Subject: Indoor delivery robot with a closed cabinet, 60 a year

We run the internal delivery rounds of hospitals and laboratories. We need a self-driving delivery robot with a lockable cabinet, for dry, dusty corridors among staff and visitors. We would take 60 a year and service them ourselves.

It carries 40 kg: 25 kg in one crate of 400 x 300 x 220 mm, and 15 kg of small parcels that must not be stacked on the crate. Crates should slide in and out. Light open items ride on top and must not slide off. Opening the cabinet may take no more than 350 mm of corridor in front.

To share lifts with people it must stay within 700 mm wide, 650 mm long and 1.85 m high when shut, and under 90 kg empty. A standing person must find the screen and a stop button above 1.3 m.

It drives at 0.8 m/s, climbs 5 degree ramps fully loaded, stays put on them without power, and crosses 10 mm lift sills. From full speed on the level it must stop within 0.5 m. A shift is 8 hours at an average draw of 90 W; it then recharges unattended within 10 hours. One person must be able to push it away with a flat battery.

Our technicians work on site with hand tools. They must be able to change the battery, and to take the drive away for repair while the cabinet stays whole.

The builder has machining, sheet metal, welding, coating and 3D printing in house, and regular suppliers of castings, mouldings, extrusions, springs, rubber parts and circuit boards.

**Design reasoning**

**1. The ramp sets the drive**

The mass budget is 67 kg empty, but the pieces add up to about 76 kg, so I size for 116 kg loaded. A 5 degree ramp pulls back with 116 × 9.81 × 0.087 = 99 N, and rolling at 2 % takes 23 N. On two wheels of 140 mm that is 122 × 0.07 / 2 = 4.3 N m each to climb, and 3.5 N m to hold.

**2. A wide cabinet needs its own feet**

With room for hands at both ends of the crate, the cabinet comes to about 600 x 400 mm. One option is to stand it on the drive base alone. Even tipping over the outer edges of the drive tyres, 132 mm from the middle, the empty robot would fall to a sideways push of 746 × 0.132 / 1.57 = 63 N at the screen. So the cabinet gets a leg frame with four 100 mm castors at x ±240. With their wheels trailing inward the same sum gives 102 N, less what the wheel springs take off. The base, 306 mm wide, stands between the legs, and the castors swing past it with 10 mm to spare.

The frame is 30 x 1.5 mm square tube in S235. Each corner has two legs, so a castor's load enters between them. The castors are rated at 80 kg; two carrying everything would see 58 kg each.

**3. Base and cabinet move as one**

A loose coupling would let the base follow the floor, but its weight would not steady the cabinet and the scanner's slot would change height. Four hexagon posts on a 240 x 210 mm pattern bolt the two together. Shims set all eight castors on the floor at assembly. On uneven floors some will still lift; what that costs in steadiness stays open, and belongs in the sum for the wider stance.

**4. Motors inside the wheels**

The battery cradle ends 48 mm from the middle and the side cover starts at 150 mm. About 100 mm is left for tyre, motor, brake and arm. A geared motor and its brake, in line with a 40 mm tyre, would have to share the other 60 mm. A direct-drive hub motor sits inside the tyre and leaves that room to brake and arm: 4.5 N m rated, 12 N m peak, and 130 rpm, which is 0.95 m/s. Two 6805 bearings carry each wheel.

**5. Keeping the tyres on the floor**

Rigid wheels among eight castors would hang in every hollow. At the foot of a 5 degree ramp, castors 384 mm apart leave a gap of about 384 / 4 × 0.087 = 8.4 mm. Each wheel therefore trails on a milled aluminium arm that lets it drop 10 mm and rise 15 mm.

One spring of 83 N acts 235 mm behind the pivot, the axle 145 mm: 83 × 235 / 145 = 135 N on the tyre. Wheel and arm add about 35 N, so both tyres carry 340 N. The pivot is 110 mm above the floor, so each newton of pull adds 110 / 145 = 0.76 N of tyre load, and braking takes off as much. At a friction of 0.6 the grip is 375 N forward but only 140 N in braking.

**6. Holding without power, moving without power**

A spring-applied brake of 5 N m on each wheel closes when current fails. Two locked wheels would resist a push with about 140 N, so each brake has a hand lever, pulled through a Bowden cable by a twist-lock knob behind the cabinet. A microswitch keeps the motors dead meanwhile.

**7. A shift's energy, low down**

90 W for 8 hours is 720 Wh. A 25.6 V, 30 Ah lithium iron phosphate pack holds 768 Wh and lies between the wheels. Two nickel-plated brass strips in the tail take 7 A from a dock: 30 / 7 = 4.3 hours, plus the taper.

**8. Crates below, parcels above**

The cabinet is 1.2 mm DC01 sheet. Its floor lies on the frame's tubes, level with the sill, so crates slide out. A shelf leaves 254 mm below it for the 220 mm crate and carries the 15 kg of parcels. A tray with a 56 mm rim covers the roof.

One door across the 536 mm opening would sweep more than half a metre of corridor. Two doors need about 280 mm. Magnets hold them against foam strips, and a cam lock turns behind the shelf's lip.

**9. Screen and stop on a hollow mast**

An aluminium extrusion of 146 x 85 mm behind the cabinet lifts the screen's middle to 1,570 mm and hides the leads. Its head carries a key switch in front and a stop button behind, at 1,467 mm. Someone in front can't see that one, so a second sits on the mast's front at 1,330 mm. A palm strikes it there under the screen and below the door key, which hangs down to 1,382 mm. Its nut goes in through the mast's open top, before the head.

**10. Seeing first, touching last**

A laser scanner looks out through the 11 mm slot between base and cabinet; posts and legs cast shadows in its view. Four floor sensors watch for drops ahead of and behind the frame castors. The skirt's two halves float as bumpers with 7 mm of travel. Stop buttons, key switch and bumpers open the relays, which cut the drives and close the brakes; the computer stays on.

**11. Leads that move or unplug**

Motor leads run through the hollow shafts, with a bow for the arm's travel. All leads to mast and frame leave the base at one 16-pole plug.

**How the pieces are made, at 60 a year**

- Cabinet, tray, doors, rails: laser cut, folded, powder coated. Cabinet, tray and frame are welded first.
- Posts and pillars: sawn bar, drilled and tapped in jigs; the two guide posts of the wheel springs are turned.
- Arms and pivot blocks: milled. Motor shafts, drums and covers: turned.
- Nose, tail and skirt halves: moulded ABS with 0.6 degrees of draft. The side holes of nose and tail are drilled afterwards, so the moulds open in one direction.
- Mast head and screen housing: printed PA12.
- Bought: the motors' stators and magnets, brakes, castors, battery, driver, computer, sensors, hinges, lock, screen.

**Order of assembly**

1. Build wheels, brakes and arms; fit posts, pillars and castor bridges to the bottom plate.
2. Add buffers, wheel units, springs, skirts and cradle, then the deck with its boards, coupling posts and scanner.
3. Slide in the battery and close the covers.
4. Bolt on the leg frame, then the cabinet with its tray, then the mast.
5. Fit shelf and seals; hang the doors.

For the battery: nose off (six screws) and its leads unplugged, front clamp off (two), unplug the pack and slide it out forward. For the drive: pull both knobs, unplug the harness, take four screws out through plugged holes in the cabinet's floor, and roll the base out backward.

**Check against the brief**

- Payload 40 kg, crate and parcels apart: met by size; load test to come.
- Lockable: missed as drawn. The left door covers a lip of the right one, so one lock holds both, but its key hangs on the mast for anyone to take. It must come off the key switch's ring and stay with staff.
- Open items on top: met against sliding; the rim stands 36 mm above the tray's floor at its lowest.
- Width 700 mm: met, 633 mm with castors swung outward.
- Length 650 mm: met, 581 mm.
- Height 1.85 m: met, 1.66 m.
- Mass 90 kg: met by estimate at 76 kg, or 78 kg with the larger pack, though over my 67 kg budget.
- Corridor space 350 mm: met, about 280 mm.
- Screen and stop above 1.3 m: met. The screen's middle is at 1,570 mm, the stops are at 1,330 mm in front and 1,467 mm behind.
- Speed 0.8 m/s: met, 0.95 m/s.
- Ramp: met by calculation for short climbs, 4.3 of 4.5 N m rated. That margin rests on the 2 % rolling resistance, so the motors' heat on long ramps is to be tested. Holding: met by calculation on a clean floor, 3.5 of 5 N m, and 99 N against 140 N of grip nose down. It needs a friction of 99 / (340 - 0.76 × 99) = 0.37, which isn't shown on dust; if the tyres slip there, the wheel springs must be stiffer.
- 10 mm sill: to be tested, nose first; I estimate 10.8 of 12 N m from rest. Higher steps need a run-up. Backward from rest it is missed: about 10.8 × 2 / 0.07 = 309 N against 140 N of grip, so the robot must turn round inside the lift.
- Stop in 0.5 m: to be tested. (140 + 23) / 116 = 1.4 m/s² gives 0.32 m from 0.95 m/s, so sensing, relays and brakes must act within 0.18 / 0.95 = 0.19 s. Down a 5 degree ramp it is about 0.8 m.
- 8 hours: met with a new battery, 768 against 720 Wh, but missed with a worn one: 768 × 0.8 = 614 Wh, or 6.8 hours. The pack must grow to 40 Ah: 1,024 × 0.8 = 819 Wh when worn and 40 / 7 = 5.7 hours to charge, for about 2 kg, a longer cradle and a new place for the motor driver. Recharge in 10 hours: met by calculation; docking unattended is to be tested, with a dock that is still to be designed.
- Pushing by hand: met by calculation, about 23 N on the level; up a 5 degree ramp it takes 122 N with the full load.
- Dust: foam and felt close the doors' gaps; to be tested. The base's vents are open to its fan and boards, and must get a filter.
- Service on site: met by layout, with hand tools and the cabinet left whole; rolling the base out against its wheel springs is to be tested.

Weak spots: an empty robot lifts a castor at an estimated 46 N of forward push at the mast's top, and tips at 70 to 95 N. The frame's castors must stand further out, and the bumpers with them, within the 700 mm of width and 650 mm of length allowed, under a lower mast that keeps screen and stops above 1.3 m, with the key moved clear of the front stop. Front and rear castors must stay less than 4 × 10 / 0.087 = 460 mm apart, or the tyres hang at a ramp's foot; how far to go, and whether it is enough, needs a sum and a push test. The bumpers cover only the base's 306 mm, and their travel stops only a creep of about 0.07 m/s; stopping for people is the scanner's task. It must be a safety-rated one that opens the relays itself and sees further than the robot needs to stop, ramps included; its size and the shadows call for a new seat and slot.

**Not yet in the model below**

- Hold up its release: stance, scanner, larger pack, vent filter, door key off the mast.

design.py (build123d, millimetres) builds the pieces and their assembly, and ends with product, the parts list, where each made piece names the folder of its shop programs. Its other words: bodies: what moves as one, the first standing still; joins: how the copies of a body hold; joints: a tree, each at 0 in the pose drawn; stops: copies that meet at the end of a range; couples: gears, screws, belts and cables; followers: pushed along until they touch; rolls: how it runs on the floor; springs: their two ends; cables: drawn only; order: each copy with the way it comes from, and how far; show: about six seconds of the product at work; along: threaded on before the wire is fixed; bends: pressed aside as the other moves; carries: the load of its use; yearly: how many are made in a year; spec: the ratings, loads, sizes and flows of such a product; drives: what moves each axis; tools: tool points with their payload. Part 1 of 4:

FILE: design.py
"""Cabinet delivery robot: a two-wheel drive base, bolted under a two-door cabinet that has castors of its own."""

import math

from build123d import *


# ---------------------------------------------------------------- sizes

CLEAR = {3: 3.4, 4: 4.5, 5: 5.5, 6: 6.6, 8: 9, 10: 11}  # clearance holes, ISO 273 medium
CLINCH_HOLE = {4: 5.4, 5: 6.4}
STANDOFF_HOLE, PILOT_HOLE = 4.2, 2.3
EDGE_BREAK = 0.3  # on cut edges that a hand meets

# Cabinet
CAB_W, CAB_D, CAB_Z, CAB_TOP = 600, 400, 360, 929
SHEET, SHEET_THICK = 1.2, 2
OPENING_W, SILL_Z = 536, 399
FRAME_FLANGE, SHELL_Z, SHELL_TAB = 20, 392, 25
STOP_DEPTH, STOP_LIP, STOP_H, STOP_FOOT = 21.2, 14, 32, 16  # door stops behind the face, at the sides and above
SEAL_T, SEAL_W, MIDDLE_SEAL_W, SEAL_SQUEEZE = 5, 10, 6, 0.32  # soft open-cell dust strips, 4 kPa as squeezed
DECK_FLANGE, DECK_BOLT_Y, HATCH_D, TRAY_STUD = 15, 100, 14, 5
TRAY_STUD_L, TRAY_WASHER = 12, (10, 5.3, 1)  # ISO 7089 washers bridge the roof's holes
SHELF_Z, SHELF_W, SHELF_BACK, SHELF_LIP, SHELF_T, SHELF_SET = 655, 504, 196, 17, 1.5, 1.5
LEDGE_W, LEDGE_L, LEDGE_T, LEDGE_FLANGE, SHELF_SCREW_X, SHELF_SCREW_Y = 68, 320, 2.5, 22, 242, 140
STIFFENER_L, STIFFENER_W, STIFFENER_H = 580, 50, 22

# Doors
DOOR_GAP, DOOR_SWING = 3, 179
HINGE_W, HINGE_H, HINGE_T, HINGE_PITCH, HINGE_KNUCKLE, HINGE_SPACING = 63, 62, 2, 42, 8, 357
HANDLE_X, HANDLE_Z, HANDLE_PITCH, HANDLE_W, HANDLE_OUT = 35, 690, 143, 15, 30
LOCK_X, LOCK_Z, LOCK_D = -19, 695, 12
LOCK_L, LOCK_FLATS, CAM_REACH, CAM_W, CAM_T, CAM_SQUARE = 26.5, 10.6, 32, 16, 3, 5
HASP_X, HASP_Z, HASP_D = 11, 748, (5, 3)
MAGNET_X, MAGNET_DROP, MAGNET_RISE, MAGNET_D, MAGNET_SPACER = 60, 23, 10, 13, 3  # two magnets of 12 N a door: 21 N at its handle

# Tray
TRAY_W, TRAY_D, TRAY_H, TRAY_R, TRAY_T = 597, 370, 56, 12, 1.5
RIM_HOLE_D, RIM_HOLE_X, RIM_HOLE_Y, RIM_HOLE_DROP = 9, 205, 80, 23
NOTCH_W, NOTCH_H = 75, 18

# Leg frame
TUBE, TUBE_WALL, TUBE_R, VENT_HOLE = 30, 1.5, 3, 4
FRAME_TOP, SIDE_TUBE_L = 398, 390
LEG_X, LEG_Y = (175, 282), 155
RAIL_T, RAIL_LAND, RAIL_INNER_LAND, RAIL_WAIST, RAIL_FLANGE, RAIL_FLANGE_Y = 4, 5, 1, (205, 285), 26, (-100, 120)
RAIL_HOLE_D, RAIL_HOLE = 8, (226, 90)
GUSSET_W, GUSSET_H, GUSSET_T = 24, 42, 3
CASTOR_X, CASTOR_Y = 240, (-152, 172)  # one track front and back, wide enough for the wheels to swing past the base
CASTOR_D, CASTOR_W, CASTOR_H, CASTOR_NECK, CASTOR_TRAIL, CASTOR_HOLES, CASTOR_EDGE = 100, 32, 126, 16, 26, (38, 76), 8

# Mast and screen
MAST_W, MAST_D, MAST_WALL, MAST_CHAMFER = 146, 85, 2.2, 8
MAST_Y, MAST_Z, MAST_SEAM, MAST_TOP = 225, 400, 1411, 1497
GROOVE_X, GROOVE_W, GROOVE_DEEP = 15, 4, 3
LINE_X, LINE_Y, LINE_W, LINE_DEEP = 62, (28, 57), 2, 0.8  # fine seams along the front edges and the sides
FOOT_BOLT_X, FOOT_BOLT_Z, FOOT_CROWN, FOOT_W, FOOT_END = 92, (450, 880), 132, 216, 30
MAST_SCREW_X, MAST_SCREW_Z, RIVET_NUT_D, EARTH_Z, EARTH_NUT_D = 45, (480, 850), 9, 412, 6
SPIGOT_H, SPIGOT_PLAY, SPIGOT_SCREWS, NECK_W, VESA = 45, 0.6, (9, 36), 96, 75  # VESA 75
KEY_Z, KEY_D, FRONT_SCREW_DROP = 1438, 19, 6
KEY_FLATS = 17.2
LID, LID_T, LID_OPENING, LID_PITCH = (100, 76), 2, (68, 66), (84, 60)
BUTTON_Z, PANEL_D, BUTTON_TRAVEL = 1467, 22, 4  # IEC 60947 22 mm panel hole
FRONT_BUTTON_Z, BUTTON_WASHER = 1330, (39, 23, 3)  # under the hanging door key; the washer bridges the ridges of the mast's grooves
SCREEN_W, SCREEN_H, SCREEN_R, SCREEN_LEAN, SCREEN_Y, SCREEN_Z = 212, 188, 18, 15, 187, 1570
GLASS_W, GLASS_H, BEZEL_T, BACK_T = 181, 150, 14, 12
DISPLAY_W, DISPLAY_H, DISPLAY_T, DISPLAY_PAD, BEZEL_SCREW = 189, 157, 8, 3, (96, 84)
BEZEL_HOLE, BEZEL_COUNTERBORE = 4, 7  # wide, for the scatter of two printed pieces over the screws' diagonal

# Base, outside
BASE_W, BASE_R, BASE_TOP, WALL = 306, 35, 345, 3
BASE_L, BASE_Y, AXLE_Y = 560, 50, 35  # the base's middle, and the axle under the centre of mass
SKIRT_Z, SKIRT_TOP, COVER_Z = 16, 63, 64
LIGHT_Z, LIGHT_H, LIGHT_WRAP, LIGHT_JOINTS, SEAM_Z = 306, 5, 44, 112, 321
VENT_X, VENT_Z, VENT_D, VENT_PITCH = 81, 110, 3.2, (12.6, 6)
SIDE_VENT = (-70, 130)
WINDOW_W, WINDOW_H, WINDOW_T, WINDOW_Z = 32, 16, 2, 79
TOP_T, MAT_INSET, MAT_T = 3, 16, 1
DRAFT, SKIRT_WALL, SKIRT_LIP = 0.6, 2.5, 8
SHUT_OFF, EDGE_LIP = 4, 2  # lips inside the covers' open edges lean by this angle, and the moulds' halves shut along them
GATE_W, GATE_T = 12, 2.2  # a land under the lower lip of nose and tail, where the gate is cut off

# Bumpers: each half of the skirt floats in slots of the bottom plate, and two ribs in it bear on a safety edge, which pushes it back out.
# It trips after 1.5 and still leads nose, handles and tail at the end of its travel, which stops the robot from creeping at 0.07 m/s
BUMPER_LEAD, BUMPER_TRAVEL, BUMPER, BUMPER_Z = 10, 7, (180, 15, 28), 48
SKIRT_PIN_D, SKIRT_PIN_X, SKIRT_PIN_Y, SKIRT_PLAY, SKIRT_WASHER, SKIRT_PILOT = 8, 138, (45, 185), 0.3, (12, 4.3, 1), 3.1
RIB_X, RIB_T, RIB_TOP = 70, 2, 58

# Base, inside
PLATE_Z, PLATE_T, PLATE_L = 22, 6, 546
PILLAR_W, PILLAR_T, PILLAR_Y, PILLAR_PITCH = 30, 15, 160, 16
COVER_SCREW_Z = (90, 205, 315)
DECK_Z, DECK_T, DECK_W, DECK_L = 225, 4, 260, 520
POST_D, POST_PITCH = 16, (240, 210)
ROLLER_X, ROLLER_Y, ROLLER_D, ROLLER_W, ROLLER_H, ROLLER_TRAIL = 82, 192, 65, 22, 83, 20
BRIDGE_L, BRIDGE_W, BRIDGE_SPAN, BRIDGE_T, BRIDGE_SCREW = 220, 122, 162, 4, (100, 73)
BATTERY, BATTERY_Y, BATTERY_PLAY, BATTERY_PAD, BATTERY_SOCKET = (90, 300, 124), -17, 1, 8, (34, 106)
CRADLE_L, CRADLE_SIDE, CRADLE_SCREWS, CRADLE_EARS = 364, 25, (26, 343), (53, -163)
CLAMP_W, CLAMP_T, CLAMP_FOOT, CLAMP_LIP, CLAMP_SCREW_Z = 44, 3, 25, 22, 70
SCANNER_Y, SCANNER_Z, SCANNER_D, SCANNER_PITCH = -100, 326, 70, 60
SEAT, SEAT_POST_D, SEAT_POSTS = (116, 80), 10, (100, 50)
DRIVER, DRIVER_HOLES = (140, 88, 32), (130, 60)
COMPUTER, COMPUTER_HOLES = (132, 120, 42), (122, 80)
BOARD_T, BOARD_R, STANDOFF_L = 1.6, 3, 12
POWER_BOARD, POWER_HOLES, POWER_Y = (160, 110), (150, 100), 240
POWER_PROPS = ((-20, 50), (-36, -50), (75, 17))  # more screws, beside the stiff plugs
CONTROL_BOARD, CONTROL_HOLES, CONTROL_Y = (100, 70), (90, 60), -170
GROMMET_D, GROMMETS = 32, ((-95, -165), (105, 275), (-105, 275))
POWER_PLUGS = {"battery": (68, -38), "switch": (55, 10), "charge": (68, 30), "driver": (-20, -46), "computer": (-52, -46), "link": (-72, 12), "mast": (0, 48),
               "left brake": (-72, -16), "right brake": (-72, -30)}
CONTROL_PLUGS = {"link": (-23, 29), "serial": (0, 29), "can": (28, 29), "front bus": (-44, 0), "rear bus": (44, 0), "fan": (-20, -29), "light": (0, -29),
                 "front bumper": (17, -28.5), "rear bumper": (29, -28.5)}
SOCKET_Y, SOCKET_D = 272, 20
BOSS_H, SPEAKER_PITCH, FAN_PITCH, FAN_T, GUARD_T, SENSOR_PITCH, LUG_T = 7, 78, 40, 10, 1.5, 44, 0.8
STRIP, STRIP_Z, STRIP_PITCH, STRIP_SLEEVE_D, STRIP_WASHER = (100, 12, 3), (112, 134), 70, 6, (9, 0.8)
SONAR_X, SONAR_Z, SWITCH_Z, OUTLET_Z, ANTENNA_Z = 90, 160, 185, 265, 320

# Hub motor, along its axle from the cover's outer face outward
WHEEL_D, WHEEL_X, TYRE_W = 140, 93, 40
DRUM_D, LIP_D, DRUM_BORE, DRUM_FLOOR, DRUM_END, HUB_END = 128, 132, 114, 44, 49, 54
COVER_T, COVER_SPIGOT, COVER_BOSS, COVER_BOSS_D, COVER_PCD, COVER_SCREWS = 4, 8, 12, 46, 121, 8
BEARING_BORE, BEARING_D, BEARING_W, BEARING_Z, INNER_RING_D = 25, 37, 7, (2, 44), 28.8  # 6805
STATOR_D, STATOR_STACK, STATOR_HUB, STATOR_BORE, STATOR_RECESS, STATOR_TEETH, MAGNETS = 104, (12, 40), (26, 40), 28, 72, 27, 30
AIR_GAP, POLE_T, POLE_GAP = 0.5, 1.5, 0.8  # N35SH magnets; the rest of the ring is their back iron
SHAFT_D, SHAFT_FLAT, SHAFT_BORE, COLLAR_D, LEAD_HOLE_D, LEAD_HOLE_Z = 22, 10, 13, 32, 12, 19.5
LEAD_BUSH, NYLON_WALL = (9, 15.5), 0.7  # its ends from the axis
KEY_W, KEY_L, KEYWAY_DEEP = 6, 10, 3.5  # DIN 6885 A
O_RING, O_RING_Z, O_RING_GROOVE = (111, 1.5), 5.8, (111.6, 2)
HEAD_SCREWS = ((24, 17), (12.5, 22))
PRESS, STATOR_PRESS, BUSH_PRESS, SLIP, RUN, END_PLAY = 0.01, 0.04, 0.04, 0.01, 0.03, 0.2

# Spring-applied brake, between carrier and motor cover
BRAKE_D, BRAKE_T, BRAKE_BORE, BRAKE_PITCH, BRAKE_GRIP = 84, 18, 48, 72, 12
DISC_D, DISC_Z, DRIVE_D, DRIVE_SQUARE, DRIVE_L = 62, (-9, -5), 44, 34, 10

# Hand release: a knob behind the cabinet pulls each brake's lever by a Bowden cable, and a quarter twist locks it out
LEVER_R, LEVER_W, LEVER_T, LEVER_Z, LEVER_FOOT, LEVER_SWING, CABLE_STOP = 65, 10, 3, -9.5, 35, 15, (34, 40)
RELEASE_X, RELEASE_Y, RELEASE_D, RELEASE_FLATS, RELEASE_L, RELEASE_GROMMET_D, BOWDEN_D, BOWDEN_R = 92, 300, 12, 10.6, 40, 12, 5, 40

# Suspension: each wheel trails on an arm whose pivot lies 145 ahead of its contact and 110 above it. The tyres carry 340 N at rest,
# 0.76 N more for each N that they pull and as much less for each N that they brake
CARRIER_X, CARRIER_T, CARRIER_BODY, CARRIER_R, CARRIER_SWING = 61, 22, (96, 44), 8, (-4, 6)
ARM_L, ARM_RISE, ARM_BOSS_R, ARM_NECK, ARM_KNEE, ARM_HIP = 145, 40, 16, 24, 36, 30
HEEL_Y, HEEL_Z, HEEL_R, HEEL_SLOT, HEEL_TRAVEL = 90, 4.3, 20, (14, 25), (-17, 25)  # the arm's round end, between the spring's bush and the buffer
SET_SCREW_PITCH, SET_SCREW_L = 11, 12
PIVOT_D, PIVOT_L, PIVOT_THREAD, PIVOT_HEAD, PIVOT_BUSH, PIVOT_FLANGE = 16, 40, (12, 18), (24, 11), (18, 12), (24, 1)  # shoulder screw ISO 7379, in flanged bushes
BLOCK_L, BLOCK_H, BLOCK_PITCH, DOWEL_D, DOWEL_L, DOWEL_SLIP, DOWEL_HOLE = 40, 35, (22, 29), 4, 10, 4.05, 8
GUIDE_D, GUIDE_THREAD, GUIDE_PILOT_D, GUIDE_SUNK = 12, 70, 9.8, 2  # both ends of a post are sunk in bored seats
BUSH_D, BUSH_BORE, BUSH_L, BUSH_FLANGE, BUFFER_D, BUFFER_T = 16.4, 12.3, 18, (24, 3), 28, 10
SPRING = dict(wire=2.2, outer=23, active_coils=15, free_length=130, fitted_length=83)  # 83 N as fitted
SEAT_FLANGE, SEAT_SPIGOT, SEAT_BORE = (24, 4), 16.4, 12.2

# Coupling: four posts bolt the base to the leg frame; unbolted, it rolls out backward under two slide rails
COUPLING_HEX, COUPLING_STUD, SHIM_T, DRIVER_HOLE = 17, 40, 1, 17  # the shims are chosen so that all eight castors stand on the floor
SLIDE_T, SLIDE_END, SLIDE_LEAD, SLIDE_ANGLE = 4, 250, 35, 20

# Floor sensors, ahead of each castor's track and behind it
FLOOR_SENSOR, FLOOR_SENSOR_PITCH, FLOOR_SENSOR_TILT = (28, 16, 13), 19, 45
BRACKET_LAP, BRACKET_KNEE, BRACKET_L, BRACKET_SEAT = 12, 2, 20, 10.5

# Sizes that follow
FACE_Y, BACK_Y = -CAB_D / 2, CAB_D / 2
BEND = 2 * SHEET
FLOOR_TOP, ROOF_UNDER = FRAME_TOP + SHEET, CAB_TOP - SHEET
DOOR_W, DOOR_H = (OPENING_W - 3 * DOOR_GAP) / 2, ROOF_UNDER - SILL_Z - 2 * DOOR_GAP
DOOR_X, DOOR_Z = (DOOR_W + DOOR_GAP) / 2, (ROOF_UNDER + SILL_Z) / 2
DOOR_T = STOP_DEPTH - SEAL_T * (1 - SEAL_SQUEEZE)
DOOR_LIP_Z = (BEND + SHEET - DOOR_H / 2, DOOR_H / 2 - STOP_H)
DOOR_LIP_L, SWEEP_L = DOOR_LIP_Z[1] - DOOR_LIP_Z[0], DOOR_W - 2 * (BEND + SHEET)
STOP_L, SIDE_SEAL_L = OPENING_W - 2 * STOP_LIP - 1, ROOF_UNDER - SILL_Z - 3
HINGE_X, HINGE_Y = (OPENING_W - DOOR_GAP) / 2, FACE_Y - HINGE_KNUCKLE / 2
HINGE_Z = (DOOR_Z - HINGE_SPACING / 2, DOOR_Z + HINGE_SPACING / 2)
SHELF_FRONT = FACE_Y + STOP_DEPTH + MAGNET_SPACER
TRAY_Y, SHELF_Y = FACE_Y + TRAY_D / 2, (SHELF_FRONT + SHELF_BACK) / 2
RAIL_TOP, TUBE_Z, FRAME_UNDER = CASTOR_H + RAIL_T, FRAME_TOP - TUBE / 2, FRAME_TOP - TUBE
CASTOR_PLATE = tuple(pitch + 2 * CASTOR_EDGE for pitch in CASTOR_HOLES)
LEG_L, CROSS_TUBE_L = FRAME_UNDER - RAIL_TOP, 2 * LEG_X[1] - TUBE
LEG_VENT = LEG_L / 2 - 20
COUPLING_Y = tuple(BASE_Y + s * POST_PITCH[1] / 2 for s in (-1, 1))
CROSS_TUBE_Y = (-LEG_Y, LEG_Y, COUPLING_Y[0], BASE_Y)  # the rear posts stand under the second
NOSE_Y, TAIL_Y, END_L = BASE_Y - BASE_L / 2, BASE_Y + BASE_L / 2, BASE_L / 2 - PILLAR_Y
SLOPE, SHUT_SLOPE = (math.tan(math.radians(angle)) for angle in (DRAFT, SHUT_OFF))
PILLAR_EDGE = END_L - PILLAR_W / 2
PLATE_TOP, DECK_TOP, AXLE_Z = PLATE_Z + PLATE_T, DECK_Z + DECK_T, WHEEL_D / 2
SKIRT_Y = BASE_L / 2 + BUMPER_LEAD
PILLAR_X, PILLAR_L = BASE_W / 2 - WALL - PILLAR_T / 2, BASE_TOP - PLATE_TOP
POST_L, SEAT_POST_L = DECK_Z - PLATE_TOP, SCANNER_Z - TOP_T - DECK_TOP
GUIDE_L, COUPLING_L = POST_L + 2 * GUIDE_SUNK, FRAME_UNDER - SLIDE_T - SHIM_T - DECK_TOP
BRIDGE_TOP, BOARD_Z = ROLLER_H + BRIDGE_T, DECK_Z + STANDOFF_L
BATTERY_Z, CRADLE_POST_L = BRIDGE_TOP + SHEET_THICK, BRIDGE_TOP - PLATE_TOP
CLAMP_Y = BATTERY[1] / 2 + BATTERY_PAD * (1 - SEAL_SQUEEZE)
SET_SCREWS = [(s * SET_SCREW_PITCH / 2, 0) for s in (-1, 1)]
SHAFT_START = CARRIER_X - CARRIER_T / 2 - WHEEL_X
SHAFT_SHOULDER, SHAFT_END = SHAFT_START + CARRIER_T, BEARING_Z[1] + BEARING_W
SHAFT_BORE_L, SHAFT_FLAT_END, KEY_AT = STATOR_HUB[0] - SHAFT_START, SHAFT_SHOULDER - 2, sum(STATOR_HUB) / 2
PIVOT_Y, PIVOT_Z, GUIDE_Y = AXLE_Y - ARM_L, AXLE_Z + ARM_RISE, AXLE_Y + HEEL_Y
BLOCK_X, BLOCK_W, BLOCK_FOOT = CARRIER_X + (CARRIER_T + PIVOT_L) / 2, PIVOT_L - 2 * PIVOT_FLANGE[1] - END_PLAY, BRIDGE_TOP - PIVOT_Z
SEAT_L = SPRING["fitted_length"] - BUSH_L - HEEL_TRAVEL[1]
SPRING_Z = AXLE_Z + HEEL_Z + HEEL_R + BUSH_FLANGE[1]
SPRING_TOP = SPRING_Z + SPRING["fitted_length"]
RELEASE_TRAVEL = round(LEVER_R * math.radians(LEVER_SWING))

# ---------------------------------------------------------------- helpers

UP, DOWN, LEFT, RIGHT, FRONT, BACK = (0, 0, 1), (0, 0, -1), (-1, 0, 0), (1, 0, 0), (0, -1, 0), (0, 1, 0)
SIDES = (-1, 1)
STANDING, HANGING = (Align.CENTER, Align.CENTER, Align.MIN), (Align.CENTER, Align.CENTER, Align.MAX)
CUT = Mode.SUBTRACT


def at(x=0, y=0, z=0, axis=UP, across=None):
    """A place whose own z points along axis."""
    return Location(Plane((x, y, z), x_dir=across or (UP if axis in (LEFT, RIGHT) else RIGHT), z_dir=axis))


def corners(pitch, x=0, y=0):
    """The four corners of a hole pattern about x, y."""
    return [(x + i * pitch[0] / 2, y + j * pitch[1] / 2) for i in SIDES for j in SIDES]


def block(x, y, z, mode=Mode.ADD):
    """A box between two limits along each axis."""
    with Locations(tuple(sum(span) / 2 for span in (x, y, z))):
        Box(*(abs(b - a) for a, b in (x, y, z)), mode=mode)


def rod(d, z0, z1, places=((0, 0),), mode=Mode.ADD):
    """Upright cylinders from z0 to z1."""
    with Locations(*[(x, y, min(z0, z1)) for x, y in places]):
        Cylinder(d / 2, abs(z1 - z0), align=STANDING, mode=mode)


def holes(d, depth, points, axis=UP, tip=False):
    """Holes sunk into a face that looks along axis; tip: blind, ending in the drill's point."""
    with Locations(*[at(*p, axis=axis) for p in points]):
        Cylinder(d / 2, depth, align=HANGING, mode=CUT)
        if tip:
            with Locations((0, 0, -depth)):
                Cone(0, d / 2, 0.3 * d, align=HANGING, mode=CUT)


def double_d(d, flats, depth, place):
    """A hole with two flats, which keeps a lock's body from turning."""
    with BuildSketch(Plane(place)) as outline:
        Circle(d / 2)
        Rectangle(flats, d + 1, mode=Mode.INTERSECT)
    extrude(outline.sketch, -depth, mode=CUT)


def slab(w, l, r, z0, z1, x=0, y=0, mode=Mode.ADD):
    """A rectangle with round corners, from z0 to z1."""
    with BuildSketch(Plane((x, y, z0))) as outline:
        RectangleRounded(w, l, r)
    extrude(outline.sketch, z1 - z0, mode=mode)


def hexagon(across, z0, z1, mode=Mode.ADD):
    with BuildSketch(Plane.XY.offset(z0)) as outline:
        RegularPolygon(across / 2, 6, major_radius=False)
    extrude(outline.sketch, z1 - z0, mode=mode)


def turned(profile):
    """Revolves a profile of (diameter, z) about Z."""
    with BuildSketch(Plane.XZ) as half:
        Polygon(*[(d / 2, z) for d, z in profile], align=None)
    revolve(half.sketch, Axis.Z)


def fold(path, t, along, start, end, r=None, mode=Mode.ADD):
    """Bent sheet: path runs along one face with the metal on its left, and is extruded along an axis. r: inside radius."""
    r, face = r or t, [Vector(p) for p in path]
    ways = [(b - a).normalized() for a, b in zip(face, face[1:])]
    left = [Vector(-w.Y, w.X) for w in ways]
    other = [p + (a + b) * (t / (1 + a.dot(b))) for p, a, b in zip(face, left[:1] + left, left + left[-1:])]
    with BuildSketch() as section:
        Polygon(*[(p.X, p.Y) for p in face + other[::-1]], align=None)
        for p, q, a, b in zip(face[1:], other[1:], ways, ways[1:]):
            for corner, radius in zip((p, q) if a.cross(b).Z > 0 else (q, p), (r + t, r)):
                fillet(section.vertices().sort_by_distance(corner)[0], radius)
    plane, way = {"X": (Plane.YZ.offset(start), RIGHT), "Y": (Plane.XZ.offset(-start), BACK), "Z": (Plane.XY.offset(start), UP)}[along]
    extrude(plane * section.sketch, end - start, dir=way, mode=mode)


def trough(w, h, base=0):
    """The outer face of a U, w wide and h high."""
    return [(-w / 2, base + h), (-w / 2, base), (w / 2, base), (w / 2, base + h)]


def hat(span, w, h):
    """The underside of a hat section whose crown is w wide inside and h high."""
    return [(-span / 2, 0), (-w / 2, 0), (-w / 2, h), (w / 2, h), (w / 2, 0), (span / 2, 0)]


def handed(path, side):
    """A path for the right side, or its mirror image for the left."""
    return path if side > 0 else [(-x, y) for x, y in path[::-1]]


def vent_holes(x, z):
    """A patch of five staggered rows of six holes about x, z."""
    across, rise = VENT_PITCH
    return [(x + (column - 2.75 + row % 2 / 2) * across, z + (row - 2) * rise) for row in range(5) for column in range(6)]


# ---------------------------------------------------------------- standard parts

HEADS = {"ISO7380": {3: (5.7, 1.65, 2), 4: (7.6, 2.2, 2.5), 5: (9.5, 2.75, 3), 6: (10.5, 3.3, 4), 8: (14, 4.4, 5)},
         "ISO4762": {3: (5.5, 3, 2.5), 4: (7, 4, 3), 5: (8.5, 5, 4), 6: (10, 6, 5), 8: (13, 8, 6)},
         "ISO10642": {3: (6.72, 1.86, 2), 5: (11.2, 3.1, 3)}}
NUTS = {"ISO4032": {3: (5.5, 2.4, 0), 4: (7, 3.2, 0)}, "ISO4035": {12: (18, 6, 0)}, "ISO7040": {5: (8, 4.7, 1.5), 6: (10, 5.2, 1.8), 8: (13, 6.8, 2.4), 10: (16, 8.4, 3)}}


def make_screw(standard, d, length):
    head, high, key = HEADS[standard][d]
    top = 0 if standard == "ISO10642" else high
    crown = {"ISO7380": [(head, 0), (head, 0.15 * high), (0.9 * head, 0.4 * high), (0.68 * head, 0.78 * high), (0.7 * d + 0.6, high)],
             "ISO4762": [(head, 0), (head, 0.9 * high), (0.9 * head, high)], "ISO10642": [(head, 0)]}[standard]
    with BuildPart() as screw:
        turned([(0, -length), (0.8 * d, -length), (d, 0.1 * d - length), (d, top - high), *crown, (0, top)])
        hexagon(key, top - 0.55 * high, top, CUT)
    return screw.part


def make_tapping_screw(d, length):
    with BuildPart() as screw:
        turned([(0, -length), (0.2 * d, -length), (d, 0.8 * d - length), (d, 0), (1.9 * d, 0), (1.9 * d, 0.48 * d), (1.25 * d, 0.83 * d), (0, 0.83 * d)])
    return screw.part


def make_set_screw(d, length):
    with BuildPart() as screw:
        turned([(0, -length), (0.8 * d, -length), (d, 0.1 * d - length), (d, 0), (0, 0)])
        hexagon(d / 2, -0.7 * d, 0, CUT)
    return screw.part


def make_nut(standard, d):
    across, high, collar = NUTS[standard][d]
    with BuildPart() as nut:
        hexagon(across, 0, high)
        if collar:
            rod(0.9 * across, high, high + collar)
        rod(d, 0, high + collar, mode=CUT)
    return nut.part


def make_panel_nut(d):
    with BuildPart() as nut:
        hexagon(d + 3, 0, 3)
        rod(d, 0, 3, mode=CUT)
    return nut.part


def make_sleeve(outside, bore, z0, z1):
    """Washers, inserts, standoffs, rivet nuts, and coil springs at their fitted length."""
    with BuildPart() as sleeve:
        rod(outside, z0, z1)
        rod(bore, z0, z1, mode=CUT)
    return sleeve.part


def make_stud(d, z0, z1):
    with BuildPart() as stud:
        rod(d, z0, z1)
    return stud.part


def make_threaded_rod(d, length):
    with BuildPart() as stud:
        turned([(0, -length), (0.8 * d, -length), (d, 0.1 * d - length), (d, 0), (0, 0)])
    return stud.part


def make_clinch_nut(d):
    with BuildPart() as nut:
        turned([(d, -0.9), (CLINCH_HOLE[d], -0.9), (CLINCH_HOLE[d], 0), ({4: 7.9, 5: 8.7}[d], 0), ({4: 7.9, 5: 8.7}[d], 2), (d, 2)])
    return nut.part


def make_bearing_ring(outside, bore):
    with BuildPart() as ring:
        rod(outside, 0, BEARING_W)
        rod(bore, 0, BEARING_W, mode=CUT)
        chamfer([e for e in ring.edges().filter_by(GeomType.CIRCLE) if round(2 * e.radius, 1) in (BEARING_BORE, BEARING_D)], 0.3)
    return ring.part


def make_o_ring():
    with BuildPart() as ring:
        Torus(sum(O_RING) / 2, O_RING[1] / 2)
    return ring.part


# ---------------------------------------------------------------- leg frame

def square_tube(length):
    slab(TUBE, TUBE, TUBE_R, -length / 2, length / 2)
    slab(TUBE - 2 * TUBE_WALL, TUBE - 2 * TUBE_WALL, TUBE_R - TUBE_WALL, -length / 2, length / 2, mode=CUT)


def make_leg():
    with BuildPart() as leg:
        square_tube(LEG_L)
        holes(VENT_HOLE, TUBE_WALL, [(0, TUBE / 2, LEG_VENT)], BACK)  # weld vent
    return leg.part


def make_side_tube():
    with BuildPart() as tube:
        square_tube(SIDE_TUBE_L)
        holes(RIVET_NUT_D, TUBE_WALL, [(TUBE / 2, 0, s * DECK_BOLT_Y) for s in SIDES], RIGHT)
    return tube.part


def make_cross_tube():
    """Its y is up; the coupling's screws go in through the upper holes, which vent the welds too."""
    with BuildPart() as tube:
        square_tube(CROSS_TUBE_L)
        for d, y, way in ((DRIVER_HOLE, TUBE / 2, BACK), (CLEAR[6], -TUBE / 2, FRONT)):
            holes(d, TUBE_WALL, [(0, y, s * POST_PITCH[0] / 2) for s in SIDES], way)
    return tube.part


def make_right_rail():
    """Pads for legs and castors, and a flanged waist; origin on top, on the line of the castors."""
    inner, outer = (x - CASTOR_X for x in RAIL_WAIST)
    flat = RAIL_T * 2
    with BuildPart() as rail:
        with BuildSketch():
            with Locations(*[((sum(LEG_X) + RAIL_LAND - RAIL_INNER_LAND) / 2 - CASTOR_X, s * LEG_Y) for s in SIDES]):
                RectangleRounded(LEG_X[1] - LEG_X[0] + TUBE + RAIL_LAND + RAIL_INNER_LAND, TUBE + 2 * RAIL_LAND, 5)
            with Locations(*[(0, y) for y in CASTOR_Y]):
                RectangleRounded(*CASTOR_PLATE, CASTOR_EDGE)
            with Locations(((inner + outer) / 2, 0)):
                Rectangle(outer - inner - 2 * flat, 2 * LEG_Y)
        extrude(amount=-RAIL_T)
        fold([(outer, -RAIL_FLANGE), (outer, 0), (inner, 0), (inner, -RAIL_FLANGE)], RAIL_T, "Y", *RAIL_FLANGE_Y)
        chamfer(rail.edges().filter_by(Axis.X).group_by(Axis.Z)[0], 14)
        holes(CLEAR[6], RAIL_T, [(*p, 0) for y in CASTOR_Y for p in corners(CASTOR_HOLES, 0, y)])
        holes(RAIL_HOLE_D, RAIL_T, [(RAIL_HOLE[0] - CASTOR_X, RAIL_HOLE[1], 0)])
    return rail.part


def make_left_rail():
    return mirror(make_right_rail(), Plane.YZ)


def make_gusset():
    with BuildPart() as gusset:
        with BuildSketch():
            Polygon((4, 0), (GUSSET_W, 0), (GUSSET_W, 2), (2, GUSSET_H), (0, GUSSET_H), (0, 4), align=None)
        extrude(amount=GUSSET_T / 2, both=True)
    return gusset.part


def make_slide_rail():
    """Its turned-up end presses the base down on its wheel springs as it rolls in."""
    lead = Vector(SLIDE_END, 0) + Vector(SLIDE_LEAD, 0).rotate(Axis.Z, SLIDE_ANGLE)
    with BuildPart() as rail:
        fold([(COUPLING_Y[0] - TUBE / 2, 0), (SLIDE_END, 0), (lead.X, lead.Y)], SLIDE_T, "X", -TUBE / 2, TUBE / 2)
        rod(CLEAR[6], 0, SLIDE_T, [(0, y) for y in COUPLING_Y], CUT)
    return rail.part


BRACKET_SLOPE = Pos(0, BRACKET_KNEE, -SHEET_THICK) * Rot(FLOOR_SENSOR_TILT, 0, 0)
SENSOR_SEAT = BRACKET_SLOPE * at(0, BRACKET_SEAT, 0, DOWN)
SENSOR_SCREWS = [(s * FLOOR_SENSOR_PITCH / 2, 0) for s in SIDES]


def make_sensor_bracket():
    """Origin on the cross tube's lower outer edge, y away from the tube."""
    tip = (BRACKET_SLOPE * Pos(0, BRACKET_L)).position
    with BuildPart() as bracket:
        fold([(-BRACKET_LAP, -SHEET_THICK), (BRACKET_KNEE, -SHEET_THICK), (tip.Y, tip.Z)], SHEET_THICK, "X", -FLOOR_SENSOR[0] / 2, FLOOR_SENSOR[0] / 2)
        with Locations(*[SENSOR_SEAT * Pos(*p) for p in SENSOR_SCREWS]):
            Cylinder(3 / 2, SHEET_THICK, align=HANGING, mode=CUT)
    return bracket.part


def swivel_race(d, z0, z1):
    """The fixed race of a castor, with room for the fork's kingpin."""
    turned([(12.1, z0), (d - 4, z0), (d, z0 + 2), (d, z1 - 1.5), (d - 3, z1), (0, z1), (0, z0 + 5.1), (18.1, z0 + 5.1), (18.1, z0 + 2.9), (12.1, z0 + 2.9)])


def castor_fork(d, w, trail, race_d, race_z, t):
    """Fork, axle bolt and kingpin of a castor; origin on the floor under the swivel."""
    half, top, eye = w / 2 + 3 + t, race_z - 3, 0.11 * d
    with BuildSketch(Plane.YZ) as side:
        Polygon((-trail - eye, d / 2), (-trail + 0.9 * eye, d / 2 - 0.4 * eye), (race_d / 2, top - 0.15 * d), (race_d / 2, top), (-trail - eye, top), align=None)
        with Locations((-trail, d / 2)):
            Circle(eye)
    extrude(side.sketch, half, both=True)
    block((t - half, half - t), (-d, d), (0, top - t), CUT)
    turned([(0, top), (race_d - 4, top), (race_d - 4, race_z), (12, race_z), (12, race_z + 3), (18, race_z + 3), (18, race_z + 5), (0, race_z + 5)])
    with Locations(at(0, -trail, d / 2, RIGHT)):
        Cylinder(4, 2 * half)
    for s in SIDES:
        with BuildSketch(Plane.YZ.offset(s * half)) as head:
            with Locations((-trail, d / 2)):
                RegularPolygon(0.55 * eye + 1, 6)
        extrude(head.sketch, s * 0.04 * d)


def make_castor_plate():
    with BuildPart() as plate:
        slab(*CASTOR_PLATE, CASTOR_EDGE, CASTOR_H - 2.5, CASTOR_H)
        swivel_race(52, CASTOR_H - CASTOR_NECK, CASTOR_H - 2.5)
        rod(CLEAR[6], CASTOR_H - 2.5, CASTOR_H, corners(CASTOR_HOLES), CUT)
    return plate.part


def make_castor_fork():
    with BuildPart() as fork:
        castor_fork(CASTOR_D, CASTOR_W, CASTOR_TRAIL, 52, CASTOR_H - CASTOR_NECK, 3)
    return fork.part


def make_castor_hub():
    rim, boss = CASTOR_W / 2 - 1, CASTOR_W / 2 + 2.8
    half = [(8.1, boss), (20, boss), (24, rim - 2), (32, rim - 2), (36, rim - 6), (60, rim - 6), (66, rim), (0.74 * CASTOR_D, rim)]
    with BuildPart() as hub:
        turned([(d, -z) for d, z in half] + half[::-1])
    return hub.part


def make_castor_tyre():
    with BuildPart() as tyre:
        Cylinder(CASTOR_D / 2, CASTOR_W)
        fillet(tyre.edges().filter_by(GeomType.CIRCLE), 9)
        Hole(0.37 * CASTOR_D)
    return tyre.part


# ---------------------------------------------------------------- cabinet

def make_cabinet_shell():
    """Both sides and the back; origin in the middle of the cabinet, level with its lower edge."""
    front, half = FACE_Y + FRAME_FLANGE, CAB_W / 2
    with BuildPart() as shell:
        fold([(half, front), (half, BACK_Y), (-half, BACK_Y), (-half, front)], SHEET, "Z", 0, CAB_TOP - CAB_Z)
        block((-half, half), (front, BACK_Y - SHELL_TAB), (0, SHELL_Z - CAB_Z), CUT)
        block((-half + SHELL_TAB, half - SHELL_TAB), (BACK_Y - SHEET, BACK_Y), (0, SHELL_Z - CAB_Z), CUT)
        holes(CLEAR[8], SHEET, [(s * FOOT_BOLT_X, BACK_Y, z - CAB_Z) for s in SIDES for z in FOOT_BOLT_Z], BACK)
    return shell.part


def make_front_frame():
    """Sill and both stiles with their door stops; origin in the middle of the face's lower edge."""
    half, jamb, sill, high = CAB_W / 2, OPENING_W / 2, SILL_Z - CAB_Z, CAB_TOP - CAB_Z
    with BuildPart() as frame:
        fold(trough(CAB_W, FRAME_FLANGE), SHEET, "Z", 0, high)
        block((-jamb - BEND - SHEET, jamb + BEND + SHEET), (0, SHEET), (sill, high), CUT)
        for s in SIDES:
            fold(handed([(jamb - STOP_LIP, STOP_DEPTH), (jamb, STOP_DEPTH), (jamb, 0), (jamb + 10, 0)], s), SHEET, "Z", sill + 1.5, high - 1.5)
        holes(CLINCH_HOLE[4], SHEET, [(s * (HINGE_X + HINGE_PITCH / 2), 0, z + k * HINGE_PITCH / 2 - CAB_Z) for s in SIDES for z in HINGE_Z for k in SIDES], FRONT)
    return frame.part


def make_cabinet_deck():
    """The floor, and turned over the roof."""
    half, back = CAB_W / 2 - SHEET, BACK_Y - SHEET
    with BuildPart() as deck:
        slab(2 * (half - BEND), 2 * back - BEND, 1, 0, SHEET, 0, -SHEET)
        fold(trough(2 * half, DECK_FLANGE), SHEET, "Y", FACE_Y + STOP_DEPTH + 3, back - 2 * BEND)
        fold([(0, 0), (back, 0), (back, DECK_FLANGE)], SHEET, "X", 2 * BEND - half, half - 2 * BEND)
        rod(CLEAR[6], 0, SHEET, corners((2 * LEG_X[1], 2 * DECK_BOLT_Y)), CUT)
        rod(HATCH_D, 0, SHEET, corners(POST_PITCH, 0, BASE_Y), CUT)  # a driver reaches the coupling's screws here
    return deck.part


def make_hatch_plug():
    with BuildPart() as plug:
        turned([(HATCH_D - 2.4, -0.6), (HATCH_D - 2.4, -4), (HATCH_D - 0.6, -4), (HATCH_D + 1, -SHEET - 0.1), (HATCH_D - 0.1, -SHEET - 0.1), (HATCH_D - 0.1, 0), (HATCH_D + 4, 0), (HATCH_D, 0.6), (0, 0.6), (0, -0.6)])
    return plug.part


def make_door_stop():
    with BuildPart() as stop:
        fold([(0, STOP_H), (0, 0), (STOP_FOOT, 0)], SHEET, "X", -STOP_L / 2, STOP_L / 2)
        holes(CLEAR[4], SHEET, [(s * MAGNET_X, 0, MAGNET_DROP) for s in SIDES], FRONT)
    return stop.part


def make_stiffener():
    with BuildPart() as stiffener:
        fold(trough(STIFFENER_W, STIFFENER_H), SHEET_THICK, "X", -STIFFENER_L / 2, STIFFENER_L / 2)
        rod(CLEAR[8], 0, SHEET_THICK, [(s * FOOT_BOLT_X, 0) for s in SIDES], CUT)
    return stiffener.part


def make_shelf_ledge():
    with BuildPart() as ledge:
        fold([(0, -LEDGE_FLANGE), (0, 0), (-LEDGE_W, 0)], LEDGE_T, "Y", -LEDGE_L / 2, LEDGE_L / 2)
        rod(CLINCH_HOLE[4], -LEDGE_T, 0, [(SHELF_SCREW_X - CAB_W / 2 + SHEET, s * SHELF_SCREW_Y) for s in SIDES], CUT)
    return ledge.part


def make_shelf():
    with BuildPart() as shelf:
        fold(trough(SHELF_BACK - SHELF_FRONT, SHELF_LIP), SHELF_T, "X", -SHELF_W / 2, SHELF_W / 2)
        holes(CLEAR[4], SHELF_T, [(s * MAGNET_X, SHELF_FRONT - SHELF_Y, MAGNET_RISE) for s in SIDES], FRONT)
        with BuildSketch():  # the slots set its front lip to the lock's cam and the doors
            with GridLocations(2 * SHELF_SCREW_X, 2 * SHELF_SCREW_Y, 2, 2):
                SlotCenterToCenter(2 * SHELF_SET, CLEAR[4], rotation=90)
        extrude(amount=SHELF_T, mode=CUT)
    return shelf.part


def make_seal(length, width=SEAL_W, t=SEAL_T):
    with BuildPart() as seal:
        Box(length, width, t, align=STANDING)
    return seal.part


def make_door_sweep():  # the floor has no stop, so that boxes slide out
    return make_seal(SWEEP_L, t=DOOR_GAP)


def door_pan(side):
    """A door with its four returns and the holes for hinges and handle; origin in the middle of its face."""
    w, h = DOOR_W / 2 - BEND, DOOR_H / 2 - BEND
    block((-w, w), (0, SHEET), (-h, h))
    fold(trough(DOOR_W, DOOR_T), SHEET, "Z", SHEET - h, h - SHEET)
    fold([(DOOR_T, DOOR_H / 2), (0, DOOR_H / 2), (0, -DOOR_H / 2), (DOOR_T, -DOOR_H / 2)], SHEET, "X", SHEET - w, w - SHEET)
    holes(CLINCH_HOLE[4], SHEET, [(side * (HINGE_X - HINGE_PITCH / 2 - DOOR_X), 0, z + k * HINGE_PITCH / 2 - DOOR_Z) for z in HINGE_Z for k in SIDES], FRONT)
    holes(CLINCH_HOLE[5], SHEET, [(side * (HANDLE_X - DOOR_X), 0, HANDLE_Z + k * HANDLE_PITCH / 2 - DOOR_Z) for k in SIDES], FRONT)
    holes(HASP_D[side > 0], SHEET, [(side * (HASP_X - DOOR_X), 0, HASP_Z - DOOR_Z)], FRONT)


def make_left_door():
    with BuildPart() as door:
        door_pan(-1)
        double_d(LOCK_D + 0.2, LOCK_FLATS + 0.2, SHEET, at(LOCK_X + DOOR_X, 0, LOCK_Z - DOOR_Z, FRONT))
    return door.part


def make_right_door():
    edge = -DOOR_W / 2
    with BuildPart() as door:
        door_pan(1)
        # the lip that the left door closes on; it ends 4 short of the lock's cam
        fold([(edge - MIDDLE_SEAL_W - 2.5, STOP_DEPTH), (edge, STOP_DEPTH), (edge, DOOR_T / 2)], SHEET, "Z", *DOOR_LIP_Z)
    return door.part


def hinge_leaf(side, knuckles):
    """A leaf on the plane z = 0, with the pin along y."""
    r = HINGE_KNUCKLE / 2
    slab(HINGE_W / 2 - r - 0.5, HINGE_H, 2.5, 0, HINGE_T, side * (HINGE_W / 2 + r + 0.5) / 2)
    for y0, y1 in knuckles:
        block((0, side * (r + 4)), (y0, y1), (0.2, HINGE_T))
        with Locations(at(0, y0, r, BACK)):
            Cylinder(r, y1 - y0, align=STANDING)
    rod(CLEAR[4], 0, HINGE_T, [(side * HINGE_PITCH / 2, s * HINGE_PITCH / 2) for s in SIDES], CUT)


def make_frame_leaf():
    with BuildPart() as leaf:
        hinge_leaf(1, [(-HINGE_H / 2, -15), (15, HINGE_H / 2)])
        with Locations(at(0, 0, HINGE_KNUCKLE / 2, BACK)):
            Cylinder(2, HINGE_H)
    return leaf.part


def make_door_leaf():
    with BuildPart() as leaf:
        hinge_leaf(-1, [(-14.9, 14.9)])
        holes(4.08, HINGE_H, [(0, HINGE_H / 2, HINGE_KNUCKLE / 2)], BACK)
    return leaf.part


def make_handle():
    """A bow pull on two oblong feet, along y on the plane z = 0."""
    post = HANDLE_PITCH / 2 - 10
    with BuildPart() as handle:
        fold([(post, 0), (post, HANDLE_OUT), (-post, HANDLE_OUT), (-post, 0)], 9, "X", -HANDLE_W / 2, HANDLE_W / 2, r=7)
        fillet([e for s in SIDES for e in handle.faces().sort_by(Axis.X)[(s - 1) // 2].edges() if e.center().Z > 1], 3)
        for s in SIDES:
            slab(20, 31, 9.5, 0, 2.5, 0, s * (HANDLE_PITCH / 2 - 5.5))
        rod(CLEAR[5], 0, 2.5, [(0, s * HANDLE_PITCH / 2) for s in SIDES], CUT)
    return handle.part


def make_door_magnet():
    with BuildPart() as magnet:
        rod(MAGNET_D, 0, STOP_DEPTH - SHEET)
        rod(4, 0, 8.5, mode=CUT)
    return magnet.part


def thread_flats(d, flats, length):
    """Two flats along a threaded body that hangs under z = 0."""
    for s in SIDES:
        block((s * flats / 2, s * d), (-d, d), (-length, 0), CUT)


def make_lock_body():
    with BuildPart() as lock:
        turned([(8.1, 0.5 - LOCK_L), (LOCK_D, 0.5 - LOCK_L), (LOCK_D, 0), (15, 0), (14, 1.5), (9.1, 1.5), (9.1, 0), (8.1, 0)])
        thread_flats(LOCK_D, LOCK_FLATS, LOCK_L)
    return lock.part


PLUG_END = 0.2 - LOCK_L - CAM_T


def make_lock_plug():
    with BuildPart() as plug:
        turned([(0, -LOCK_L), (8, -LOCK_L), (8, 0.05), (9, 0.05), (9, 1.5), (0, 1.5)])
        block(*[(-CAM_SQUARE / 2, CAM_SQUARE / 2)] * 2, (PLUG_END, -LOCK_L))
        block((-0.8, 0.8), (-3, 3), (-12, 1.5), CUT)
        rod(3, PLUG_END, -20, mode=CUT)
    return plug.part


def make_lock_cam():  # turns down behind the shelf's lip
    with BuildPart() as cam:
        slab(CAM_REACH + CAM_W / 2, CAM_W, 5, 0, CAM_T, CAM_W / 4 - CAM_REACH / 2)
        block(*[(-CAM_SQUARE / 2 - 0.1, CAM_SQUARE / 2 + 0.1)] * 2, (0, CAM_T), CUT)
    return cam.part


def make_tray_rim():
    """Half the rim, from notch to notch; origin in the middle of the tray."""
    with BuildPart() as rim:
        fold(trough(TRAY_W, TRAY_D / 2, -TRAY_D / 2), TRAY_T, "Z", 0, TRAY_H, r=TRAY_R - TRAY_T)
        with BuildSketch(Plane.YZ):
            with Locations((0, TRAY_H)):
                RectangleRounded(NOTCH_W, 2 * NOTCH_H, 4)
        extrude(amount=TRAY_W, both=True, mode=CUT)
        fillet([e for e in rim.edges().filter_by(Axis.X).group_by(Axis.Z)[-1] if abs(e.center().Y + NOTCH_W / 2) < 0.1], 4)
        holes(RIM_HOLE_D, TRAY_T, [(s * RIM_HOLE_X, -TRAY_D / 2, TRAY_H - RIM_HOLE_DROP) for s in SIDES], FRONT)
        holes(RIM_HOLE_D, TRAY_W, [(TRAY_W / 2, -RIM_HOLE_Y, TRAY_H - RIM_HOLE_DROP)], RIGHT)
    return rim.part


def make_tray_floor():
    with BuildPart() as floor:
        slab(TRAY_W - 2 * TRAY_T, TRAY_D - 2 * TRAY_T, TRAY_R - TRAY_T, 0, TRAY_T)
        rod(TRAY_STUD, 0, TRAY_T, corners((2 * LEG_X[1], 2 * DECK_BOLT_Y), 0, -TRAY_Y), CUT)  # for flush studs
    return floor.part


# ---------------------------------------------------------------- mast and screen

def mast_outline(inset=0, grooved=True):
    """The corners of the mast's section, inset from its outside; origin in the middle of the front face."""
    w, c, slant = MAST_W / 2 - inset, MAST_CHAMFER - inset * (2 - math.sqrt(2)), inset * math.tan(math.atan(GROOVE_DEEP) / 2)
    front, back, g = inset, MAST_D - inset, GROOVE_W / 2
    groove = [(GROOVE_X - g - slant, front), (GROOVE_X - g + 1 - slant, front + GROOVE_DEEP), (GROOVE_X + g - 1 + slant, front + GROOVE_DEEP), (GROOVE_X + g + slant, front)]
    vee = [(-LINE_W / 2, 0), (0, LINE_DEEP), (LINE_W / 2, 0)] * (grooved and not inset)
    front_line, side_lines = [(LINE_X + u, v) for u, v in vee], [(w - v, y + u) for y in LINE_Y for u, v in vee]
    half = groove * grooved + front_line + [(w - c, front), (w, front + c), *side_lines, (w, back - c), (w - c, back)]
    return [(round(x, 2), round(y, 2)) for x, y in half + handed(half, -1)]


def mast_prism(inset, z0, z1, grooved=False, mode=Mode.ADD):
    with BuildSketch(Plane.XY.offset(z0)) as section:
        Polygon(*mast_outline(inset, grooved), align=None)
    extrude(section.sketch, z1 - z0, mode=mode)


MAST_L, HEAD_H = MAST_SEAM - MAST_Z, MAST_TOP - MAST_SEAM

RIVET_NUTS = [(s * MAST_SCREW_X, 0, z - MAST_Z) for s in SIDES for z in MAST_SCREW_Z]
HEAD_FIXINGS = [(s * MAST_SCREW_X, MAST_D, MAST_L - drop) for drop in SPIGOT_SCREWS for s in SIDES]
EARTH_HOLE, FRONT_FIXING = (-MAST_SCREW_X, 0, EARTH_Z - MAST_Z), (0, 0, MAST_L - FRONT_SCREW_DROP)
LID_SCREWS = corners(LID_PITCH)


def make_mast():
    with BuildPart() as mast:
        mast_prism(0, 0, MAST_L, True)
        mast_prism(MAST_WALL, 0, MAST_L, True, CUT)
        holes(RIVET_NUT_D, MAST_WALL, RIVET_NUTS, FRONT)
        holes(CLEAR[4], MAST_WALL, HEAD_FIXINGS, BACK)
        holes(CLEAR[4], MAST_WALL, [FRONT_FIXING], FRONT)
        holes(EARTH_NUT_D, MAST_WALL, [EARTH_HOLE], FRONT)
        holes(PANEL_D + 0.3, MAST_WALL, [(0, 0, FRONT_BUTTON_Z - MAST_Z)], FRONT)
    return mast.part


def make_mast_foot():
    crown = MAST_Y - BACK_Y - SHEET_THICK
    with BuildPart() as foot:
        fold(hat(FOOT_W, FOOT_CROWN - 2 * SHEET_THICK, crown), SHEET_THICK, "Z", -FOOT_END, FOOT_BOLT_Z[1] - FOOT_BOLT_Z[0] + FOOT_END)
        holes(CLEAR[8], SHEET_THICK, [(s * FOOT_BOLT_X, 0, z - FOOT_BOLT_Z[0]) for s in SIDES for z in FOOT_BOLT_Z], FRONT)
        holes(CLEAR[6], SHEET_THICK, [(s * MAST_SCREW_X, crown, z - FOOT_BOLT_Z[0]) for s in SIDES for z in MAST_SCREW_Z], FRONT)
    return foot.part


SCREEN = Pos(0, SCREEN_Y, SCREEN_Z) * Rot(90 - SCREEN_LEAN, 0, 0)  # the middle of the glass, z toward the user
SCREEN_BACK, TIE_BAR_Y, FRONT_BOSS_Y = -BEZEL_T - BACK_T, MAST_D - MAST_WALL - 9, MAST_WALL + 0.1


def make_mast_head():
    """Carries the key switch and, on a lid over its open back, the stop button; its hollow neck ends in the screen's VESA face."""
    pad = Pos(0, -MAST_Y, -MAST_SEAM) * SCREEN * Pos(0, 0, SCREEN_BACK)

    def on_pad(up, out):
        p = (pad * Pos(0, up, out)).position
        return p.Y, p.Z

    with BuildPart() as head:
        mast_prism(0, 0, HEAD_H)
        chamfer(head.edges().group_by(Axis.Z)[0], 0.6)
        fillet(head.edges().group_by(Axis.Z)[-1], 4)
        for s in SIDES:
            block((s * GROOVE_X - GROOVE_W / 2, s * GROOVE_X + GROOVE_W / 2), (0, GROOVE_DEEP), (KEY_Z - MAST_SEAM + 20, HEAD_H), CUT)
            rod(2 * LINE_DEEP, 0, HEAD_H, [(s * LINE_X, 0), *[(s * MAST_W / 2, y) for y in LINE_Y]], CUT)
        # spigot and neck
        slab(MAST_W - 2 * (MAST_WALL + SPIGOT_PLAY), MAST_D - 2 * MAST_WALL - GROOVE_DEEP - SPIGOT_PLAY, 12, -SPIGOT_H, 0, 0, (MAST_D + GROOVE_DEEP + SPIGOT_PLAY) / 2)
        chamfer(head.edges().group_by(Axis.Z)[0], 1)
        with BuildSketch(Plane.YZ) as side:
            Polygon(on_pad(-48, 0), (5, HEAD_H - 6), (MAST_D - 12, HEAD_H - 2), on_pad(48, -16), on_pad(48, 0), align=None)
            fillet(side.vertices().sort_by(Axis.Y)[-2], 8)
        extrude(amount=NECK_W / 2, both=True)
        slab(MAST_W - 12, MAST_D - 14, 9, -SPIGOT_H, 4, 0, MAST_D / 2 + 1, CUT)
        mast_prism(4, 4, HEAD_H - 4, mode=CUT)
        with BuildSketch(Plane.YZ):
            Polygon(on_pad(-40, -9), (12, HEAD_H - 5), (MAST_D - 17, HEAD_H - 5), on_pad(43, -15), on_pad(43, -9), align=None)
        extrude(amount=NECK_W / 2 - WALL, both=True, mode=CUT)
        with Locations(pad):
            Cylinder(11, 10, align=HANGING, mode=CUT)
            with GridLocations(VESA, VESA, 2, 2):
                Cylinder(2.5, 7.5, align=HANGING, mode=CUT)
        fixings = [(x, y - MAST_WALL, z - MAST_L) for x, y, z in HEAD_FIXINGS] + [(x, MAST_D, HEAD_H / 2 + z) for x, z in LID_SCREWS]
        with Locations(*[at(*p, BACK) for p in fixings]):
            Cylinder(6, 9, align=HANGING)
        with Locations(at(0, FRONT_BOSS_Y, -FRONT_SCREW_DROP, FRONT)):
            Cylinder(5, 9, align=HANGING)
        # the bar that the mast's leads are tied to
        block((-MAST_SCREW_X, MAST_SCREW_X), (TIE_BAR_Y, TIE_BAR_Y + 3), (-SPIGOT_SCREWS[1] - 3, 3 - SPIGOT_SCREWS[1]))
        holes(5, 9, fixings, BACK)
        holes(5, 9, [(0, FRONT_BOSS_Y, -FRONT_SCREW_DROP)], FRONT)
        double_d(KEY_D + 0.3, KEY_FLATS + 0.3, 4, at(0, 0, KEY_Z - MAST_SEAM, FRONT))
        with BuildSketch(Plane.XZ.offset(-MAST_D)):  # the switches are fitted and wired through here
            with Locations((0, HEAD_H / 2)):
                RectangleRounded(*LID_OPENING, 6)
        extrude(amount=4, mode=CUT)
    return head.part


def make_head_lid():
    with BuildPart() as lid:
        slab(*LID, 6, 0, LID_T)
        rod(CLEAR[4], 0, LID_T, LID_SCREWS, CUT)
        rod(PANEL_D + 0.3, 0, LID_T, [(0, BUTTON_Z - MAST_SEAM - HEAD_H / 2)], CUT)
    return lid.part


BEZEL_SCREWS = corners((2 * BEZEL_SCREW[0], 2 * BEZEL_SCREW[1]))


def make_bezel():
    with BuildPart() as bezel:
        slab(SCREEN_W, SCREEN_H, SCREEN_R, -BEZEL_T, 0)
        fillet(bezel.edges().group_by(Axis.Z)[-1], 6)
        slab(SCREEN_W - 2 * WALL, SCREEN_H - 2 * WALL, SCREEN_R - WALL, -BEZEL_T, -6, mode=CUT)
        rod(9, -BEZEL_T, -6, BEZEL_SCREWS)
        slab(DISPLAY_W + 0.6, DISPLAY_H + 0.6, 3, -BEZEL_T, -WALL, mode=CUT)
        slab(GLASS_W + 0.6, GLASS_H + 0.6, 6, -WALL, 0, mode=CUT)
        rod(4, -BEZEL_T, 7 - BEZEL_T, BEZEL_SCREWS, CUT)
    return bezel.part


def make_screen_back():
    """Origin on the parting face; four ribs press the display's pad, and so the display against the bezel."""
    reach = BEZEL_T - WALL - DISPLAY_T - DISPLAY_PAD * (1 - SEAL_SQUEEZE)
    with BuildPart() as back:
        slab(SCREEN_W, SCREEN_H, SCREEN_R, -BACK_T, 0)
        fillet(back.edges().group_by(Axis.Z)[0], 6)
        slab(SCREEN_W - 2 * WALL - 3, SCREEN_H - 2 * WALL - 3, SCREEN_R - WALL, WALL - BACK_T, 0, mode=CUT)
        rod(11, WALL - BACK_T, 0, BEZEL_SCREWS)
        for s in SIDES:
            block((-70, 70), (s * (DISPLAY_H / 2 - 5), s * (DISPLAY_H / 2 - 2)), (WALL - BACK_T, reach))
            block((s * (DISPLAY_W / 2 - 5), s * (DISPLAY_W / 2 - 2)), (-55, 55), (WALL - BACK_T, reach))
        with Locations(*[at(x, y, -BACK_T, DOWN) for x, y in BEZEL_SCREWS]):
            CounterBoreHole(BEZEL_HOLE / 2, BEZEL_COUNTERBORE / 2, BACK_T - 4, BACK_T)
        rod(CLEAR[4], -BACK_T, WALL - BACK_T, corners((VESA, VESA)), CUT)
        rod(22, -BACK_T, WALL - BACK_T, mode=CUT)
    return back.part


def make_display():
    with BuildPart() as display:
        slab(GLASS_W, GLASS_H, 5.7, -WALL, -0.3)
        slab(DISPLAY_W, DISPLAY_H, 3, -WALL - DISPLAY_T, -WALL)
        slab(50, 40, 2, -WALL - DISPLAY_T - 5, -WALL - DISPLAY_T)  # controller and its socket
    return display.part


def make_display_pad():  # firm closed-cell foam
    with BuildPart() as pad:
        slab(DISPLAY_W - 1, DISPLAY_H - 1, 3, 0, DISPLAY_PAD)
        slab(DISPLAY_W - 15, DISPLAY_H - 15, 3, 0, DISPLAY_PAD, mode=CUT)
    return pad.part


def make_key_switch():
    with BuildPart() as switch:
        turned([(0, -32), (KEY_D, -32), (KEY_D, 0), (29, 0), (29, 1.5), (24, 4), (13.1, 4), (13.1, -9.9), (15.1, -9.9), (15.1, -12.1), (0, -12.1)])
        thread_flats(KEY_D, KEY_FLATS, 32)
    return switch.part


KEY_EYE, RING_D = 26, 16


def make_switch_key():
    """The switch's barrel with the key in it."""
    with BuildPart() as key:
        turned([(0, -12), (15, -12), (15, -10), (13, -10), (13, 5), (0, 5)])
        with BuildSketch(Plane.YZ):
            with Locations((0, 8)):
                Rectangle(8, 8)
            with Locations((0, KEY_EYE - 6)):
                Circle(10)
            with Locations((0, KEY_EYE)):
                Circle(2, mode=CUT)
        extrude(amount=1, both=True)
    return key.part


def make_key_ring():
    with BuildPart() as ring:
        Torus(RING_D / 2, 0.7)
    return ring.part
